We build and maintain injection moulds and need a round ejector pin, kept in stock, that pushes the finished moulding off the core.
Our fitters shorten each pin to suit its mould, so one stock item must serve many moulds.

1. Volume is 20,000 a year in this one size. It is a mid-priced wearing part: price counts, but a seized pin stops a press.
2. Length is 160 mm from the ejector plate's face to the tip, to match our stock system; up to 2 mm over is allowed. Fitters cut off up to 40 mm and grind the tip flush.
3. The pin slides in a 12 H7 bore (12.000 to 12.018 mm), up to 36 mm long, at the cavity end. The gap across the diameter must never pass 0.04 mm, or melt flashes through. The pin must still slide when 25 °C hotter than the steel around it.
4. The retainer plate has a counterbore 18 mm across and 8.05 mm deep, with a corner radius up to 0.4 mm. Its 13 mm through hole is countersunk 0.5 mm x 45 degrees. The ejector plate closes the counterbore. Plate and bore may be 0.15 mm out of line, and the pin must not bind. End play is at most 0.12 mm.
5. Melt presses on the tip at 1,000 bar. We want a factor of 3 against yield and buckling, and no more than 80 MPa mean pressure on the ejector plate.
6. The pin pushes with up to 2 kN over a 50 mm stroke. Drag on the return is up to 500 N.
7. The tip forms part of the cavity wall and must leave no raised ring on the moulding.
8. The mould runs at up to 200 °C and the melt at up to 350 °C. The pin must last 500,000 shots without galling, on thin grease or dry.
9. The maker is a general metalworking shop. It can harden a piece only once and has no annealing furnace.

# The design

**What the mould asks of the pin**

1. The melt sets the main load. 100 MPa on a 12 mm circle is 100 x 113 = 11.3 kN, pushing the pin back against the ejector plate. The 2 kN ejection push and the 500 N return drag are much smaller.

2. The fit is the harder problem. The same gap must hold back melt and leave room for a warm pin, while the plate behind may sit 0.15 mm out of line with the bore.

**One piece, with a head that floats**

3. The pin is a parallel shank with a head in one piece. The alternative is a plain 12 mm rod with a ring pressed on. The rod's own end would then carry the melt load at about 100 MPa, over the 80 MPa limit, unless ring and rod were ground exactly flush and the ring never slipped.

4. The head is 17 mm across and 8 mm high. In the 18 mm counterbore it has 0.5 mm a side, so the guide bore alone locates the pin. The ISO 6751 head, 18 x 7 mm, loses here: it would have no side float and 1.05 mm of end play.

5. The head's height is held to 7.95 to 8.00 mm. That gives 0.05 to 0.10 mm of end play in a counterbore 8.05 mm deep.

6. Both rims of the head have 0.5 mm chamfers. The front one clears the counterbore's 0.4 mm corner radius wherever the head sits. The rear one keeps burrs off the bearing face, and leaves a flat 16 mm across. The melt load on it is 11,300 / 201 = 56 MPa.

7. The fillet under the head has a radius of 0.8 mm. It spares the hard skin a sharp notch, which matters if a pin ever sticks and the plates pull on its head. The countersink limits it. The fillet meets the shoulder at 5.995 + 0.8 = 6.795 mm radius, and the countersink's mouth is at 7.0 mm, so 0.205 mm of side float remains. A 1 mm fillet would leave only 0.005 mm.

**A gap that stops melt but lets a warm pin slide**

8. The shank is 12 g6, 11.983 to 11.994 mm, with 11.99 mm as the nominal size. Against the H7 bore the gap runs from 0.006 to 0.035 mm. An f7 shank could leave 0.052 mm and flash. An h6 shank could leave nothing, and would bind when warm.

9. A pin 25 °C hotter than its bore grows 12 x 0.0000124 x 25 = 0.004 mm, which the smallest gap still takes.

10. The shank keeps one diameter from the fillet to the tip. After a 40 mm cut, 111 mm of parallel shank is left. The guide and stroke together use 36 + 50 = 86 mm. A thicker rear shank would take up float in the 13 mm hole, and buckling doesn't call for it.

11. The tip is flat, square and sharp-edged. A chamfer there would fill with melt and leave a raised ring.

**A hard skin with only one hardening step**

12. The steel is H13. A bearing steel tempered near 200 °C would have little margin in a 200 °C mould with 350 °C melt on its tip. H13 tempered at about 600 °C has ample margin.

13. The core is 44 HRC, and the shank has a nitrided case 0.1 mm deep at 68 HRC against galling. Hardening the pin after turning and then nitriding it would need two heat treatments. The bar is therefore bought hardened and tempered, and nitriding is the shop's single hardening step. At about 500 °C it stays below the bar's temper, so the core keeps its hardness, and no quench bows the finished pin.

**Where the head comes from**

14. The pin is turned from 17 mm ground bar, whose surface stays as the head's rim. It takes about 166 mm of bar, or 296 g, for a 149 g pin, so half the steel becomes chips.

15. Upsetting the head on a 12 mm rod would need only about 16 mm of extra rod. But this maker's header doesn't take H13, and a head formed hot hardens in air, with no furnace here to anneal it.

16. Drop forging along the pin's axis needs draft. Even 1 degree over 152 mm adds 5.3 mm to the diameter, which makes the shank as thick as the head.

**Making the pin**

1. Buy H13 bar, 17 h9, hardened, tempered, straightened and ground. Check its hardness on receipt.
2. Turn the shank, fillet, shoulder and both chamfers in one set-up, with a tailstock centre steadying the slender shank. Part off behind the head.
3. Grind the shank with its fillet and shoulder, still steadied by the centre. The shank is ground to 11.987 mm, to allow for an estimated 0.003 mm of growth in nitriding. It lies within g6 with or without that growth.
4. Mill off the stub that holds the centre hole, then grind the back of the head and the tip, so the tip is a full flat.
5. Nitride, polish off the grey bloom without rounding the tip's edge, gauge, oil and pack.

There are no bought parts.

**Fitting it to a mould**

1. Ream the guide bore.
2. Try the pin, mark its length, cut it and grind the tip flush with the head seated on the ejector plate.
3. Grease it if the moulding allows, and feed it tip first through the retainer into the core.
4. Let it align itself, then screw the ejector plate on behind the head.
5. Check that the plates slide freely and the tip returns flush.

**Check against the brief**

1. Volume and price: not costed. The route needs no dies, but 147 g of chips a pin is about 2.9 tonnes a year. That is the price of avoiding an upset head. The cost per pin at 20,000 a year must be worked out before release.
2. Length: met, at 160 mm with a tolerance of +2/0. The parallel shank allows the 40 mm cut.
3. Gap: met when new, at 0.035 mm at most. Over the pin's life: to be tested, since only 0.005 mm is left for wear. Sliding when 25 °C hotter: met, with 0.002 mm left in the tightest pair. That pair would bind with the pin about 40 °C hotter than its bore.
4. Misalignment: met, with 0.205 mm of float against 0.15 mm. End play: met, at 0.10 mm at most.
5. Yield: met. The shank carries 100 MPa against a yield of roughly 1,200 MPa, a factor of about 12.
6. Buckling: met. With pinned ends over 152 mm, the limit is π² x 210,000 x 1,014 / 152² = 91 kN, a factor of 8.
7. Pressure on the ejector plate: met, at 56 MPa.
8. Ejection push: met. At full stroke 50 mm of shank stands out of the guide. Held by a 36 mm guide, its elastic buckling limit is π² x 210,000 x 1,014 / (2 x 50)² = 210 kN. It would yield first, at about 1,200 x 113 = 136 kN, against a push of 2 kN.
9. Return drag: met. The shoulder bears on a ring from 14 to 16 mm across, at 500 / 47 = 11 MPa, below even the 80 MPa allowed on the ejector plate. The neck is pulled at 500 / 113 = 4 MPa, against a yield of roughly 1,200 MPa.
10. No raised ring: met when new by the form of the tip, provided the fitter grinds it flush and keeps the edge sharp.
11. Heat: met. Both temperatures lie well below the temper and the nitriding heat.
12. 500,000 shots without galling: to be tested, both greased and dry.
13. One hardening step and no annealing: met.

Some trade-offs remain. Under full melt pressure the pin shortens by 100 x 160 / 210,000 = 0.08 mm, so the tip sinks slightly and can print a disc up to 0.08 mm high on the moulding. The buyer has yet to say whether that is allowed; if not, the fitter must leave the tip proud by the same amount. Warming by 100 °C lengthens it by 0.2 mm, and the fitter must allow for any difference from the plates. The sharp, hard edge can chip, and a chip would fill with melt and mark the moulding. This stays open: the 500,000-shot test must include the edge, and if it chips, the case must be made shallower. Cutting to length bares the 44 HRC core on the end face, though the sliding surface keeps its case. A worn shank can't be ground thinner without widening the gap, and a worn bore needs an oversize pin.

design.py (build123d, millimetres) builds the pieces and their assembly, and ends with product, the parts list, where each made piece names the folder of its shop programs. Its other words: order: each copy with the way it comes from, and how far; stands: false if it is held, hung or bolted down; part_of: the larger machine; yearly: how many are made in a year; spec: the ratings, loads, sizes and flows of such a product.

FILE: design.py
from math import pi

from build123d import *


# Shank: ISO 286 12 g6, which runs in the mould's 12 H7 bore and seals it against the melt
BORE_D = 12
FIT = 0.01  # g6 lies 0.006 to 0.017 under the bore
SHANK_D = BORE_D - FIT
LENGTH = 160  # ISO 6751 stock length; the tip's edge is sharp against flash, and its face is flat

# Head: Japanese pattern, floats in an 18 x 8.05 counterbore between the mould's ejector plates
HEAD_D = 17
HEAD_H = 8
CHAMFER = 0.5
NECK_R = 0.8  # fillet under the head, as in ISO 6751

# Steel: SKD61 (H13), a tough core under a nitrided case that keeps the shank from galling
CORE_HRC = 44  # the bar is bought hardened, tempered and straightened
CASE_HRC = 68
CASE_DEPTH = 0.1

CAVITY_MPA = 100  # pressure of the melt on the tip
RETURN_N = 500  # drag of the bore on the return stroke, applied at the tip


def make_ejector_pin():
    with BuildPart() as pin:
        # Head
        with BuildSketch():
            Circle(HEAD_D / 2)
        extrude(amount=HEAD_H)
        chamfer(pin.edges().filter_by(GeomType.CIRCLE), CHAMFER)
        # Shank
        with BuildSketch(Plane.XY.offset(HEAD_H)):
            Circle(SHANK_D / 2)
        extrude(amount=LENGTH - HEAD_H)
        # Fillet under the head
        shoulder = pin.faces().filter_by(Plane.XY).sort_by(Axis.Z)[1]
        fillet(shoulder.inner_wires()[0].edges(), NECK_R)
    return pin.part


if __name__ == "__main__":
    assembly = Compound(children=[
        Location((0, 0, HEAD_D / 2), (-90, 0, 0)) * make_ejector_pin(),  # Ejector pin-1
    ])

product = {
    "name": f"Mould ejector pin {BORE_D} x {LENGTH}",
    "yearly": 20000,
    "part_of": "injection mould",
    "stands": False,  # the mould holds and guides it, and gives it its stroke and stops
    # Turned from bar of the head's size, not hot-upset: the header takes no H13, the drop forge no shank without draft
    "pieces": {"Ejector pin": {"folder": "ejector_pin", "material": "tool steel H13", "finish": "ground steel"}},
    "order": [{"put": ["Ejector pin-1"]}],
    "spec": {
        "size": [HEAD_D, LENGTH, HEAD_D],
        "grams": 149,
        "mates": [
            ["Ejector pin-1", f"ejector pin shank {BORE_D} g6"],
            ["Ejector pin-1", f"ejector pin head {HEAD_D} x {HEAD_H}"],
        ],
        "loads": [
            {"on": "Ejector pin-1", "newtons": round(CAVITY_MPA * pi * BORE_D**2 / 4, -2), "way": [0, -1, 0], "at": [0, LENGTH, HEAD_D / 2]},
            {"on": "Ejector pin-1", "newtons": RETURN_N, "way": [0, 1, 0], "at": [0, LENGTH, HEAD_D / 2]},
        ],
    },
}
